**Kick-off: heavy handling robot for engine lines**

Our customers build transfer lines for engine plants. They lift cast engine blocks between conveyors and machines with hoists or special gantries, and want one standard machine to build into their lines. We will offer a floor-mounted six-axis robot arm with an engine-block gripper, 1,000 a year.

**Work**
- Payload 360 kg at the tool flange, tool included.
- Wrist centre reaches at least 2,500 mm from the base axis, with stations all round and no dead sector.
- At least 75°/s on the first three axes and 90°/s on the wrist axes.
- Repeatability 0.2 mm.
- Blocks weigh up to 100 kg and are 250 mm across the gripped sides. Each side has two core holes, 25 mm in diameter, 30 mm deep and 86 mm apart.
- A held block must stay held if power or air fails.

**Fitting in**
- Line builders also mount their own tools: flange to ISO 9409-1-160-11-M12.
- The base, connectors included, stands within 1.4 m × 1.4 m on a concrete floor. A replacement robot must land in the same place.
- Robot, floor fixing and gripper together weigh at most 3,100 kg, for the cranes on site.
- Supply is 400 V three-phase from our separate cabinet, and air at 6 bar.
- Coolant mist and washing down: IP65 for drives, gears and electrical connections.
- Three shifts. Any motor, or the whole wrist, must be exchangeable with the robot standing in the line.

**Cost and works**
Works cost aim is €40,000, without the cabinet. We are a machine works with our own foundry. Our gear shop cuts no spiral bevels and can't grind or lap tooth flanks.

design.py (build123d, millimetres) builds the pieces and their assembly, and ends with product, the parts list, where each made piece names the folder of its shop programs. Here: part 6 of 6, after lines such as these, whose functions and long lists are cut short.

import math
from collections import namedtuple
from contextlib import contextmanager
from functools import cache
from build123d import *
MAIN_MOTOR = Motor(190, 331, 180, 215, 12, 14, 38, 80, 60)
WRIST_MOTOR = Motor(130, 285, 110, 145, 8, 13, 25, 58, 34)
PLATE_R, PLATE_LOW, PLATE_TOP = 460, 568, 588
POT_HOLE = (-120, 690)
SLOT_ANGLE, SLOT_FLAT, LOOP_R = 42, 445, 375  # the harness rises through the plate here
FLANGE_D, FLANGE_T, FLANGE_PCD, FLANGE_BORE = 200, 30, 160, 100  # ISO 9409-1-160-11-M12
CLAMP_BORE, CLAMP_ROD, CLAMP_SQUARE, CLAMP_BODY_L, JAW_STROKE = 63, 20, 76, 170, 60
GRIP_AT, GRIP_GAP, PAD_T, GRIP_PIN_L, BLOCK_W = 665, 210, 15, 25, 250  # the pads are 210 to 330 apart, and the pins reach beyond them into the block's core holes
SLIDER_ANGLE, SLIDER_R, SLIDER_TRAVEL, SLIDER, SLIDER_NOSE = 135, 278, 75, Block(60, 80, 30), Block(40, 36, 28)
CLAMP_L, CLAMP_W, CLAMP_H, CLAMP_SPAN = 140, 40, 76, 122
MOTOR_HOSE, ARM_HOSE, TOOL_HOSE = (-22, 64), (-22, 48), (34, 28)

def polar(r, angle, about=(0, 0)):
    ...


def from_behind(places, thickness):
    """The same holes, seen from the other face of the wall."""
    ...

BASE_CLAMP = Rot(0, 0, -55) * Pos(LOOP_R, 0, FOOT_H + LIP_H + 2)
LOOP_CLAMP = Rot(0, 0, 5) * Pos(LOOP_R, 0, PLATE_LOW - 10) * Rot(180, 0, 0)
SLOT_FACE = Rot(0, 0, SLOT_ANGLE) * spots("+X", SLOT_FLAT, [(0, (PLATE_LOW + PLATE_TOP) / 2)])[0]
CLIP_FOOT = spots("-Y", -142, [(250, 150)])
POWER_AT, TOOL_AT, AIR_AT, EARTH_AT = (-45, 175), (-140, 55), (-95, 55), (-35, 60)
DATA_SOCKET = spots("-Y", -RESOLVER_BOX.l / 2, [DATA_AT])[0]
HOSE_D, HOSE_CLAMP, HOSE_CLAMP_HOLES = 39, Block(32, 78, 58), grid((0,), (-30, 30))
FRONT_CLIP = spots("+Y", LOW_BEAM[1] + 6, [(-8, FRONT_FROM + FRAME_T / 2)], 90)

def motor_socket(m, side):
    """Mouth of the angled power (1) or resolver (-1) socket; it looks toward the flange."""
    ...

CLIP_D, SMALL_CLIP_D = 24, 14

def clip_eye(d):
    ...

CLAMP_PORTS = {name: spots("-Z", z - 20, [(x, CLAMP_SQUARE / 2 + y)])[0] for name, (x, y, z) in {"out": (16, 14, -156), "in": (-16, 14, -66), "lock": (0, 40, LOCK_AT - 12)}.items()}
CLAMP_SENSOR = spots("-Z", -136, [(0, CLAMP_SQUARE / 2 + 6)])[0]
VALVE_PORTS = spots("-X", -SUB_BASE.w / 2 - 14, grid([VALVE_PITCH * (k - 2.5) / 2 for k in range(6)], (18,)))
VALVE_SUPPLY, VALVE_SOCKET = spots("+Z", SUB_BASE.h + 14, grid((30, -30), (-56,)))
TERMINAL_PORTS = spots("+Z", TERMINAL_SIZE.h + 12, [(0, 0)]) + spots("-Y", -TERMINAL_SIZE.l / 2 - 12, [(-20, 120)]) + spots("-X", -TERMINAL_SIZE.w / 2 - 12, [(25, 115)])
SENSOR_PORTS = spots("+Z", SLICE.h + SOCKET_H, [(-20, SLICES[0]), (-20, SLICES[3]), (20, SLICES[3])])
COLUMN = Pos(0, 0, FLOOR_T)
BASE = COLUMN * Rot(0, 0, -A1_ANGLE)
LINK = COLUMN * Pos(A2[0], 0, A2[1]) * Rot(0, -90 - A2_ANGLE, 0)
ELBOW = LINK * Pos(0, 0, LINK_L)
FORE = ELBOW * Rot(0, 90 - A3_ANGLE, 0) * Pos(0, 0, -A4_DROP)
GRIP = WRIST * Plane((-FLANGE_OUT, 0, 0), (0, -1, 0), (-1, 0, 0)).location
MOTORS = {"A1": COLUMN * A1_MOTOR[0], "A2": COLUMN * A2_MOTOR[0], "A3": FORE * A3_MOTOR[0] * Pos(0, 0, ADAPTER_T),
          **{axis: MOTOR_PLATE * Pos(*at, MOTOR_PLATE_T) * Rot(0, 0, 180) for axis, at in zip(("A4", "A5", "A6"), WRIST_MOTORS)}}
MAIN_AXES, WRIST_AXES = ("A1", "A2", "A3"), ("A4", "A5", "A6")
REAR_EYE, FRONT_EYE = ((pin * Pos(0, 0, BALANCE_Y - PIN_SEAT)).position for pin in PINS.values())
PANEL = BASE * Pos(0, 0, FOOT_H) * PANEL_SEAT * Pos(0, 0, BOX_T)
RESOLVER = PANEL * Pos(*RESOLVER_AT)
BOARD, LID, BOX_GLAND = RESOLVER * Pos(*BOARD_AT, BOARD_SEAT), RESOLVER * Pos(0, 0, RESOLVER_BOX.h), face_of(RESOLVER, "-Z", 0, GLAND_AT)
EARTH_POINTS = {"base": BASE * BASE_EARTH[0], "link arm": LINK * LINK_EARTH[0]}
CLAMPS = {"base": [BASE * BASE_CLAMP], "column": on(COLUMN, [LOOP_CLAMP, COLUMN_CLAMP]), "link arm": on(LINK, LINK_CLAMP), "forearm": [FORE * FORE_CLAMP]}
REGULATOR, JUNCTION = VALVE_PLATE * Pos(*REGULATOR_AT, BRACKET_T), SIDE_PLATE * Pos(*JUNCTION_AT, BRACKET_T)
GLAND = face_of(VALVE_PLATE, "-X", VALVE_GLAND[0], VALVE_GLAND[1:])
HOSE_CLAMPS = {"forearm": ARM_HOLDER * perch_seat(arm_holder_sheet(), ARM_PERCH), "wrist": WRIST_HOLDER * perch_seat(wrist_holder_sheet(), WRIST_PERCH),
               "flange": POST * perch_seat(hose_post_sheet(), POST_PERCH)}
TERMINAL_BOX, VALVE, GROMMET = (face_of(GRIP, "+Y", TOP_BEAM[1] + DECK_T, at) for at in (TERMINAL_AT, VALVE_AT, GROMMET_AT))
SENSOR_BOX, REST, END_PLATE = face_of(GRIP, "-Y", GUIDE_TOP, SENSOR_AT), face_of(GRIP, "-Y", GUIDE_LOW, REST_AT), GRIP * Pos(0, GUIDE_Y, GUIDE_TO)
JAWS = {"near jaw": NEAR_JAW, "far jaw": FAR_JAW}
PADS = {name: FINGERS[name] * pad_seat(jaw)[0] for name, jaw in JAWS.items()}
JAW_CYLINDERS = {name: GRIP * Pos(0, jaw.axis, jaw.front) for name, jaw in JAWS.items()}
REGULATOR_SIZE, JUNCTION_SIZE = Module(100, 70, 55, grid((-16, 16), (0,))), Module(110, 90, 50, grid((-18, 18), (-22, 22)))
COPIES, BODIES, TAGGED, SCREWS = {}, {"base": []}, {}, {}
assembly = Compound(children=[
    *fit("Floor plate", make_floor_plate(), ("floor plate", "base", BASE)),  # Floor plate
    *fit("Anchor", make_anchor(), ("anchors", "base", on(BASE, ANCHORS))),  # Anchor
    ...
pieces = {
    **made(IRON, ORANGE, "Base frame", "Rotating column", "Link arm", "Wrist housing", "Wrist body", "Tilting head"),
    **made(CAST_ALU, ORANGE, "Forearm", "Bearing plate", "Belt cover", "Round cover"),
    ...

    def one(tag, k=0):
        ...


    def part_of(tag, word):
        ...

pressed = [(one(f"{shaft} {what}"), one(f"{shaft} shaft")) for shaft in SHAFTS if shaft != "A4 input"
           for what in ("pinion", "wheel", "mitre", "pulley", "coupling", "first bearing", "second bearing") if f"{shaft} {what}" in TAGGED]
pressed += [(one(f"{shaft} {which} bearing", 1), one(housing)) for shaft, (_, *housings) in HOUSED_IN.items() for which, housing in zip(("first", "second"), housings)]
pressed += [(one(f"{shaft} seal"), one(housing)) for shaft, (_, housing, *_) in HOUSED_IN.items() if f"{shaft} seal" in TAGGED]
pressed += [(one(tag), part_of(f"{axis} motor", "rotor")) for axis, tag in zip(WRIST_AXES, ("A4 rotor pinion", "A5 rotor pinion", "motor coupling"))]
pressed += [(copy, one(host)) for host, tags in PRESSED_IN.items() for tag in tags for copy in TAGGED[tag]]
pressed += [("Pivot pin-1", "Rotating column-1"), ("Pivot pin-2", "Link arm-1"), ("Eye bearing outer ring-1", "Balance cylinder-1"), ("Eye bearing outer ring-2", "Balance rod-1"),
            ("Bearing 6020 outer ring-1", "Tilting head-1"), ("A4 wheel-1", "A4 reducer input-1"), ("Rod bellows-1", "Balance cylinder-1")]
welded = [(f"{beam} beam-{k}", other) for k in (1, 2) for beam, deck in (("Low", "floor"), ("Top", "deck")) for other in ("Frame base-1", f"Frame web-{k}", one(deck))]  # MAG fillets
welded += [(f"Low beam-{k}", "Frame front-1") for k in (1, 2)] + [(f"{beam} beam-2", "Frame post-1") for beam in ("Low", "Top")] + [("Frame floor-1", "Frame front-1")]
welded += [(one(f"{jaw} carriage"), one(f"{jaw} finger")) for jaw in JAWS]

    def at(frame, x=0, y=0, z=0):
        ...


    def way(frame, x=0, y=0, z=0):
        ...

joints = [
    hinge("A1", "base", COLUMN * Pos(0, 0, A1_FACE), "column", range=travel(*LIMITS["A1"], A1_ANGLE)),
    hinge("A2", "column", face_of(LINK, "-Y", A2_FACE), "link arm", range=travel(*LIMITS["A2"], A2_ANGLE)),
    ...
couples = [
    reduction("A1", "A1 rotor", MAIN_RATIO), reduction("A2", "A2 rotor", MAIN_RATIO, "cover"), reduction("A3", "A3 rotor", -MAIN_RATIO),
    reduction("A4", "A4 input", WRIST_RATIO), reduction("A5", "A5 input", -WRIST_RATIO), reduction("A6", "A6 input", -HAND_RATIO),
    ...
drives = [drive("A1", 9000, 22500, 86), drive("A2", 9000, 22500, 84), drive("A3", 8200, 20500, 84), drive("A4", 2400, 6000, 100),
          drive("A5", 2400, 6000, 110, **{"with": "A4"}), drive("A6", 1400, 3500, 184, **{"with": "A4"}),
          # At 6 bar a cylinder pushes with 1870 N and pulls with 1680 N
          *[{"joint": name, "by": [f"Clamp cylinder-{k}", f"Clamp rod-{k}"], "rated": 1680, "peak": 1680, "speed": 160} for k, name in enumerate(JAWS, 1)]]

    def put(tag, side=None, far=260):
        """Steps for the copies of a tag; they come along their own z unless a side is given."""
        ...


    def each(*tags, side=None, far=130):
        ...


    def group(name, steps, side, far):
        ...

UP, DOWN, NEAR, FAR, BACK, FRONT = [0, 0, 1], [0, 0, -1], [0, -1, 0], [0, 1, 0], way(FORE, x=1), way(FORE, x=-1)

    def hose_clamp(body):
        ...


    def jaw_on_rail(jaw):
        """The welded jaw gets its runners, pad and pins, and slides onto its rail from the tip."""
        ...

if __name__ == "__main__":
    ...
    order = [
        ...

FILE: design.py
        *[{"put": TAGGED["frame screws"][k:k + 3], "path": [[60 * v for v in BACK], [0, side * 300, 0]]} for k, side in ((0, 1), (3, -1))],
        *each("tool boxes", "valves", "tool module screws", "socket caps"),
        {"put": TAGGED["near jaw cylinder"], "path": [[70 * v for v in BACK], [105 * v for v in way(GRIP, y=1)], [400 * v for v in FRONT]]},
        *group("guide", each("guide beam", "guide dowels", "near jaw rail", "far jaw rail", "rail screws"), way(GRIP, y=-1), 200),
        *each("guide screws", "near jaw cylinder screws", "rest block", "rest screws", "front clip", "front clip screw", "rod spacer"), *jaw_on_rail("near jaw"), *each("near jaw rod screw"),
        *put("far jaw cylinder", way(GRIP, y=1)), *each("far jaw cylinder screws"), *jaw_on_rail("far jaw"), *each("far jaw rod screw", "end plate", "end plate screws"),
        *group("guard", each("guard", "hose post", "post screws", "post nuts") + hose_clamp("flange"), NEAR, 260), *each("guard screws", "lid", "lid screws"),
        {"put": TAGGED["far shell"], "turn": {"at": at(BASE), "axis": UP, "angle": 100}, "from": way(BASE, *polar(1, 190)), "travel": 600},  # slid round behind the zeroing post
        *put("near shell", way(BASE, y=-1), 600), *each("drum screws"), *put("slot cover", way(SLOT_FACE, z=1)), *each("slot screws"),
    ]

    # ==================================================================== Wiring
    # The cabinet, which is left out, holds the six drives, the brake outputs, the 24 V supply and the stop circuit.
    # Motors: 400 V three-phase from each drive, 18 A (A1 to A3) and 8 A (A4 to A6), through the motor socket X30 and the motor cables.
    # Brakes: 24 V, 2 A and 0.7 A, on the pair in each motor's cable; they close when the stop circuit cuts it.
    # Resolvers (7 V, 8 kHz, 40 mA, each from an amplifier of its own) and winding sensors: resolver board J1 to J6. The board takes 24 V, 0.3 A, and RS-485 from the data socket X31.
    # Gripper valves (24 V, 0.2 A) and sensors, on a field bus: the tool socket, the junction box on the forearm, and the tool hose. Air at 6 bar goes the same way.
    # Without current or air the rod locks close, and the jaws stay where they are. The controller also closes them at every grip.
    # Earth: the cabinet's 16 mm2 conductor comes to the stud on the panel, and the earth lead goes on to a bare face of the base frame.
    # The link arm has a wire of its own from X30; each motor's core earths the link that it is screwed to.
    def end(copy, by, frame, **more):
        return {"on": copy, "by": by, "at": at(frame), "out": way(frame, z=1), **more}

    def port(module, size, k):
        return module * Pos(*size.ports[k], size.h + 10)

    def behind_panel(place, depth):
        return from_behind([PANEL * Pos(*place)], depth)[0]

    def fork(frame, point, along):
        return {"at": at(frame, *point), "along": way(frame, *along)}

    def lead(frame, *points):
        return [at(frame, *point) for point in points]

    def clamp_holds(hose):
        copies = [copy for body in CLAMPS for copy in TAGGED[f"{body} clamps"]]
        return {f"c{k}": {"by": copy, **fork(COPIES[copy], (hose[0], 0, CLAMP_H / 2), (0, 1, 0))} for k, copy in enumerate(copies, 1)}

    def conduit_runs(hose, r, bores, lengths):
        """From the base to the forearm: a rolling loop round A1 on radius r, up through the plate, a loop beside A2, along the link arm, an arch over A3."""
        side, low, high = hose[0], BASE_CLAMP.position.Z + CLAMP_H / 2, LOOP_CLAMP.position.Z - CLAMP_H / 2
        rolling = [(-80, low), (-105, low), (-130, low), (-155, low), (-172, low + 45), (-179, (low + high) / 2), (-172, high - 45), *((a, high) for a in range(-155, 0, 25))]
        ways = [lead(BASE, *[(*polar(r, angle), z) for angle, z in rolling]), lead(COLUMN, (*polar(r, SLOT_ANGLE), PLATE_LOW + 10)),
                lead(COLUMN, (-250, 440 + side, 650), (-490 + side, 530 + side, 790), (-555 + side, 540 + side, 1010), (-410 + side, 490, 1215 - side)), [],
                lead(ELBOW, (side + 10, 540, -90), (side - 60, 660, 90 + side), (side - 220, 640, 150 + side), (side - 330, 450, 70 + side)) + lead(FORE, (side - 290, 220, 225))]
        return [{"via": [f"c{k}", length, *points, f"c{k + 1}"], "cover": f"conduit {size}"} for k, (size, length, points) in enumerate(zip(bores, lengths, ways), 1)]

    def motor_leads(axis):
        kind, amps, brake = ("4x4+2x1", 18, 2) if axis in MAIN_AXES else ("4x1.5+2x0.75", 8, 0.7)
        k = int(axis[1])
        power = [("U", "black", amps), ("V", "brown", amps), ("W", "grey", amps), ("PE", "green-yellow", 0), ("BRAKE", "white", brake), ("BRAKE_0V", "blue", brake)]
        signals = zip((f"EXC{k}", "GND", f"COS{k}_P", f"COS{k}_N", f"SIN{k}_P", f"SIN{k}_N", f"TEMP{k}", "GND"), COLOURS)
        return [{"kind": f"{kind} screened robot cable", "from": "X30", "to": f"{axis} power",
                 "cores": [[f"{axis}_{net}", str(6 * k - 6 + pin), str(pin), colour, load] for pin, (net, colour, load) in enumerate(power, 1)]},
                {"kind": "8x0.14 screened robot cable", "from": f"J{k}", "to": f"{axis} resolver", "cores": [[net, str(pin), str(pin), colour, 0.04] for pin, (net, colour) in enumerate(signals, 1)]}]

    def control_cable(start, finish, nets):
        return {"kind": f"{len(nets)}x0.14 screened robot cable", "from": start, "to": finish, "cores": [[net, str(pin), str(pin), COLOURS[pin - 1], 0.3] for pin, net in enumerate(nets, 1)]}

    def air_hose(start, finish, d=8, colour="blue"):
        return {"kind": f"{colour} PU hose", "d": d, "from": start, "to": finish}

    def lug(copy, frame, leaves):
        return {"on": copy, "by": "ring M8", "at": at(frame), "out": leaves, "row": way(frame, z=1)}

    def jumper(name, start, finish, length, points, cable, **more):
        return {"name": name, "ends": {"a": start, "b": finish}, "runs": [["a", length, *points, "b"]], "cables": [cable], **more}

    COLOURS = ("white", "brown", "green", "yellow", "grey", "pink", "blue", "red")
    TOOL_NETS, JAW_NETS = ("TOOL_24V", "TOOL_0V", "BUS_H", "BUS_L", "VALVE_24V"), ("TOOL_24V", "TOOL_0V", "OPEN", "HOLDING")
    motor_cables = {
        "name": "Motor cables", "after": "Cable clip-1",
        "ends": {"X30": end("Motor socket-1", "lead", behind_panel(POWER_AT, 16)), **{f"J{k}": {"board": "Resolver board-1", "ref": f"J{k}", "keyed": "numbered sleeves"} for k in range(1, 7)},
                 **{f"{axis} {what}": end(one(f"{axis} motor"), "M23", frame * motor_socket(MAIN_MOTOR if axis in MAIN_AXES else WRIST_MOTOR, side), keyed="coded inserts")
                    for axis, frame in MOTORS.items() for what, side in (("power", 1), ("resolver", -1))},
                 "link earth": lug(one("link arm earth screw"), EARTH_POINTS["link arm"], way(LINK, z=-1))},
        "holds": {**clamp_holds(MOTOR_HOSE), "clip": {"by": "Cable clip-1", **fork(FORE * CLIP_FOOT[0], clip_eye(CLIP_D), (1, 0, 0))},
                  "gland": {"by": "Bundle gland-1", **fork(BOX_GLAND, (0, 0, 8), (0, 0, 1))},
                  "box": fork(BASE, (365, -110, 260), (-1, -1.5, -0.3)), "pot": fork(COLUMN, (POT_HOLE[0], 160, POT_HOLE[1]), (0, -1, 0)),
                  "elbow": fork(FORE, (-275, -140, 210), (1, -1, 0)), "rear": fork(FORE, (340, -165, 165), (1, -0.1, -0.4))},
        "runs": [*[[f"J{k}", length, "gland"] for k, length in enumerate((240, 195, 160, 170, 210, 255), 1)], ["c4", 170, "link earth"],
                 *[{"via": via, "cover": "ties"} for via in (["gland", 290, "box"], ["X30", 177, "box"], ["box", 255, "c1"], ["c3", 290, "pot"])],
                 *conduit_runs(MOTOR_HOSE, LOOP_R + MOTOR_HOSE[0], (48, 48, 36, 36, 36), (2215, 526, 1400, 535, 1420)),
                 ["pot", 240, at(COLUMN, -116, 50, 660), "A1 power"], ["pot", 175, "A1 resolver"],
                 *[["pot", length, *lead(COLUMN, (-175, 0, 680), (-290, -40, 740), (-360, -35, 900)), f"A2 {what}"] for what, length in (("power", 720), ("resolver", 680))],
                 ["c6", 180, "elbow"], ["elbow", 335, "A3 power"], ["elbow", 305, "A3 resolver"], {"via": ["elbow", 550, at(FORE, 0, -185, 205), "clip"], "cover": "braid"}, ["clip", 92, "rear"],
                 *[["rear", length, f"{axis} {what}"] for axis, lengths in zip(WRIST_AXES, ((245, 250), (450, 410), (320, 290))) for what, length in zip(("power", "resolver"), lengths)]],
        "cables": [cable for axis in MOTORS for cable in motor_leads(axis)],
        "wires": [["PE", "X30.37", "link earth.1", "4 mm2 green-yellow flex"]],
    }
    data_lead = jumper("Data lead", end("Signal socket-1", "lead", from_behind([RESOLVER * DATA_SOCKET], 16)[0]), {"board": "Resolver board-1", "ref": "J7"}, 100, [],
                       control_cable("a", "b", ("+24V", "GND", "A", "B")), after="Resolver board-1")
    earth_lead = {
        "name": "Earth lead", "after": "@connector panel",
        "ends": {"stud": lug(one("lug nuts", 1), COPIES[one("lug nuts", 1)], way(PANEL, y=1)), "frame": lug(one("base earth screw"), EARTH_POINTS["base"], way(BASE, x=1, y=1))},
        "runs": [["stud", 150, "frame"]],
        "wires": [["PE", "stud.1", "frame.1", "16 mm2 green-yellow flex"]],
    }
    tool_supply = {
        "name": "Tool supply", "after": "Gland nut-1",
        "ends": {"X41": end("Signal socket-2", "lead", behind_panel(TOOL_AT, 16)), "air": end("Air union-1", "fitting", behind_panel(AIR_AT, 18)),
                 "junction": end("Junction box-1", "M12 5", port(JUNCTION, JUNCTION_SIZE, 1)), "regulator": end("Pressure regulator-1", "fitting", port(REGULATOR, REGULATOR_SIZE, 0))},
        "holds": {**clamp_holds(TOOL_HOSE), "box": fork(BASE, (395, -160, 205), (-1, -1, 0))},
        "runs": [["X41", 135, "box"], ["air", 145, "box"], ["box", 250, "c1"], *conduit_runs(TOOL_HOSE, LOOP_R + 40, (21,) * 5, (2240, 605, 1360, 535, 1480)),
                 ["c6", 625, *lead(FORE, (-265, -200, 260), (-258, -330, 60)), "junction"], ["c6", 540, *lead(FORE, (-220, -90, 300), (-40, -85, 430)), "regulator"]],
        "cables": [control_cable("X41", "junction", TOOL_NETS), air_hose("air", "regulator")],
    }
    # The tool hose arches over the forearm down to a clamp on the wrist, which gives A4 its slack; the loop from there up to the post gives A5 and A6 theirs.
    tool_hose = {
        "name": "Tool hose",
        "ends": {"junction": end("Junction box-1", "M12 5", port(JUNCTION, JUNCTION_SIZE, 3)), "regulator": end("Pressure regulator-1", "fitting", port(REGULATOR, REGULATOR_SIZE, 1)),
                 "terminals": end("Terminal box-1", "M12 5", TERMINAL_BOX * TERMINAL_PORTS[0]), "valve": end("Gripper valve-1", "fitting", VALVE * VALVE_SUPPLY)},
        "holds": {"gland": {"by": "Hose gland-1", **fork(GLAND, (0, 0, 9), (0, 0, 1))},
                  **{body: {"by": one(f"{body} hose clamp"), **fork(place, (0, 0, HOSE_CLAMP.h / 2), (1, 0, 0))} for body, place in HOSE_CLAMPS.items()},
                  "mouth": fork(HOSE_CLAMPS["flange"], (105, -50, HOSE_CLAMP.h / 2), (1, -1.5, 0))},
        "runs": [["junction", 855, *lead(FORE, (-200, -330, 90), (-120, -200, 340), (-40, 0, 345)), "gland"], ["regulator", 400, at(FORE, 60, 30, 420), "gland"],
                 *[{"via": via, "cover": "conduit 29"} for via in (["gland", 318, "forearm"], ["forearm", 1690, *lead(FORE, (-700, -160, 470), (-930, -230, 510), (-1050, -130, 360), (-900, 70, 200)), "wrist"],
                                                                   ["wrist", 2000, *lead(FORE, (-600, 500, 210), (-600, 590, 450), (-750, 400, 690), (-1000, 70, 610)), "flange"])],
                 {"via": ["flange", 122, "mouth"], "cover": "conduit 21"},
                 ["mouth", 295, "terminals"], ["mouth", 495, *lead(GRIP, (170, 430, 220), (85, 390, 315)), "valve"]],
        "cables": [control_cable("junction", "terminals", TOOL_NETS), air_hose("regulator", "valve")],
    }
    # Three hoses and a sensor lead go to each cylinder. Those of the far one pass over the bridge finger.
    lines = [(jaw, f"{jaw} {name}", JAW_CYLINDERS[jaw] * place) for name, place in CLAMP_PORTS.items() for jaw in JAWS]
    lines = lines[:4:2] + lines[1:4:2] + lines[4:]
    cylinder_lines = {
        "name": "Cylinder lines",
        "ends": {**{name: end(part_of(f"{jaw} cylinder", "lock" if "lock" in name else "cylinder"), "fitting", place) for jaw, name, place in lines},
                 **{f"{name} valve": end("Gripper valve-1", "fitting", VALVE * place) for (_, name, _), place in zip(lines, VALVE_PORTS)},
                 **{f"{jaw} sensor": end(one(f"{jaw} cylinder"), "lead", place * CLAMP_SENSOR) for jaw, place in JAW_CYLINDERS.items()},
                 **{f"{jaw} input": end("Sensor box-1", "M12 4", SENSOR_BOX * place, keyed="numbered sleeves") for jaw, place in zip(JAWS, SENSOR_PORTS[1:])}},
        "holds": {"deck": fork(GRIP, (-75, 275, 185), (0.3, 0.3, -1)), "near jaw": fork(GRIP, (-25, 70, 150), (0.4, -0.7, 1)), "far jaw": fork(GRIP, (0, 28, 535), (0, -0.1, 1)),
                  "clip": {"by": one("front clip"), **fork(GRIP * FRONT_CLIP[0], clip_eye(SMALL_CLIP_D), (1, 0, 0))}, "inputs": fork(GRIP, (85, -305, 180), (0, 0.2, 1))},
        "runs": [*[[f"{name} valve", length, "deck"] for (_, name, _), length in zip(lines, (155, 145, 130, 120, 110, 100))],
                 *[[jaw, length, name] for (jaw, name, _), length in zip(lines, (115, 195, 72, 165, 215, 185))],
                 *[run for jaw, length in zip(JAWS, (150, 115)) for run in ([jaw, length, f"{jaw} sensor"], ["inputs", 105, f"{jaw} input"])],
                 *[{"via": via, "cover": "ties"} for via in (["deck", 250, at(GROMMET), "near jaw"], ["near jaw", 290, *lead(GRIP, (-45, 55, 300), (-38, 45, 370)), "clip"], ["clip", 125, "far jaw"],
                                                             ["near jaw", 670, *lead(GRIP, (50, 90, 105), (150, 10, 95), (155, -140, 55), (120, -280, 80)), "inputs"])]],
        "cables": [*[air_hose(f"{name} valve", name, 6, "black") for _, name, _ in lines],
                   *[control_cable(f"{jaw} sensor", f"{jaw} input", JAW_NETS[:2] + tuple(f"{net}{k}" for net in JAW_NETS[2:])) for k, jaw in enumerate(JAWS, 1)]],
    }
    gripper_leads = [
        jumper("Valve lead", end("Terminal box-1", "M12 5", TERMINAL_BOX * TERMINAL_PORTS[1]), end("Gripper valve-1", "M12 5", VALVE * VALVE_SOCKET), 120, [], control_cable("a", "b", TOOL_NETS)),
        jumper("Sensor lead", end("Terminal box-1", "M12 4", TERMINAL_BOX * TERMINAL_PORTS[2]), end("Sensor box-1", "M12 4", SENSOR_BOX * SENSOR_PORTS[0], keyed="numbered sleeves"), 870,
               lead(GRIP, (-130, 290, 90), (-145, 50, 90), (-125, -200, 92), (0, -290, 98)), control_cable("a", "b", TOOL_NETS[:4])),
    ]

    product = {
        "name": "Six-axis heavy payload robot with engine-block gripper",
        "yearly": 1000,
        "pieces": pieces,
        "bodies": BODIES,
        "joins": [[*pair, "press"] for pair in pressed] + [[*pair, "weld"] for pair in welded],
        "joints": joints,
        "loops": [{"between": ["rod", "link arm"], "at": list(FRONT_EYE), "axis": FAR}],
        "couples": couples,
        "stops": [*[{"joint": name, "at": end, "between": [f"Clamp rod-{k}", f"Clamp cylinder-{k}"]} for k, name in enumerate(JAWS, 1) for end in (0, JAW_STROKE)],
                  *[{"joint": "slider", "at": side * SLIDER_TRAVEL, "between": ["Stop slider-1", buffer]} for side, buffer in zip((-1, 1), TAGGED["A1 buffers"])]],
        "drives": drives,
        "tools": [{"on": "Tool flange-1", "at": at(GRIP), "payload_kg": 360}],
        "order": order,
        "harnesses": [motor_cables, data_lead, earth_lead, tool_supply, tool_hose, cylinder_lines, *gripper_leads],
        "show": [
            {"move": {"A1": 40, "A2": 62, "A3": -24, "A5": 51, "near jaw": JAW_STROKE, "far jaw": JAW_STROKE}, "seconds": 1.6},
            {"move": dict.fromkeys(JAWS, (BLOCK_W - GRIP_GAP) / 2), "seconds": 0.5},
            {"move": {"A1": -30, "A2": 30, "A3": -40, "A4": 100, "A5": 30, "A6": -90}, "seconds": 1.5},
            {"move": {"A1": -110, "A2": 66, "A3": -34, "A4": 0, "A5": 57, "A6": -180}, "seconds": 1.7},
            {"move": {"near jaw": JAW_STROKE, "far jaw": JAW_STROKE}, "seconds": 0.5},
            {"move": {"A1": 0, "A2": 0, "A3": 0, "A5": 0, "A6": 0, "near jaw": 0, "far jaw": 0}, "seconds": 2.1},
        ],
        "stands": False,
        "mounted": ["Floor plate-1", *TAGGED["anchors"]],
        "spec": {
            "grams": (2360 + 320 + 75) * 1000,  # robot, with floor plate and gripper estimated
            "volts": 400,
            "ip": 65,  # of motors, sockets, the resolver box and the gear rooms; the drum holds only cables, and drains
            "mates": [["Tool flange-1", f"PCD {FLANGE_PCD}"]],
            "loads": [{"on": "Tool flange-1", "newtons": 3530, "way": [0, 0, -1], "at": at(GRIP)},
                      *[{"on": one(f"{jaw} finger"), "newtons": 1000, "way": DOWN, "at": at(place)} for jaw, place in PADS.items()],  # a block of 100 kg at 2 g
                      {"on": "Hose post-1", "newtons": 200, "way": BACK, "at": at(HOSE_CLAMPS["flange"])}],
        },
    }
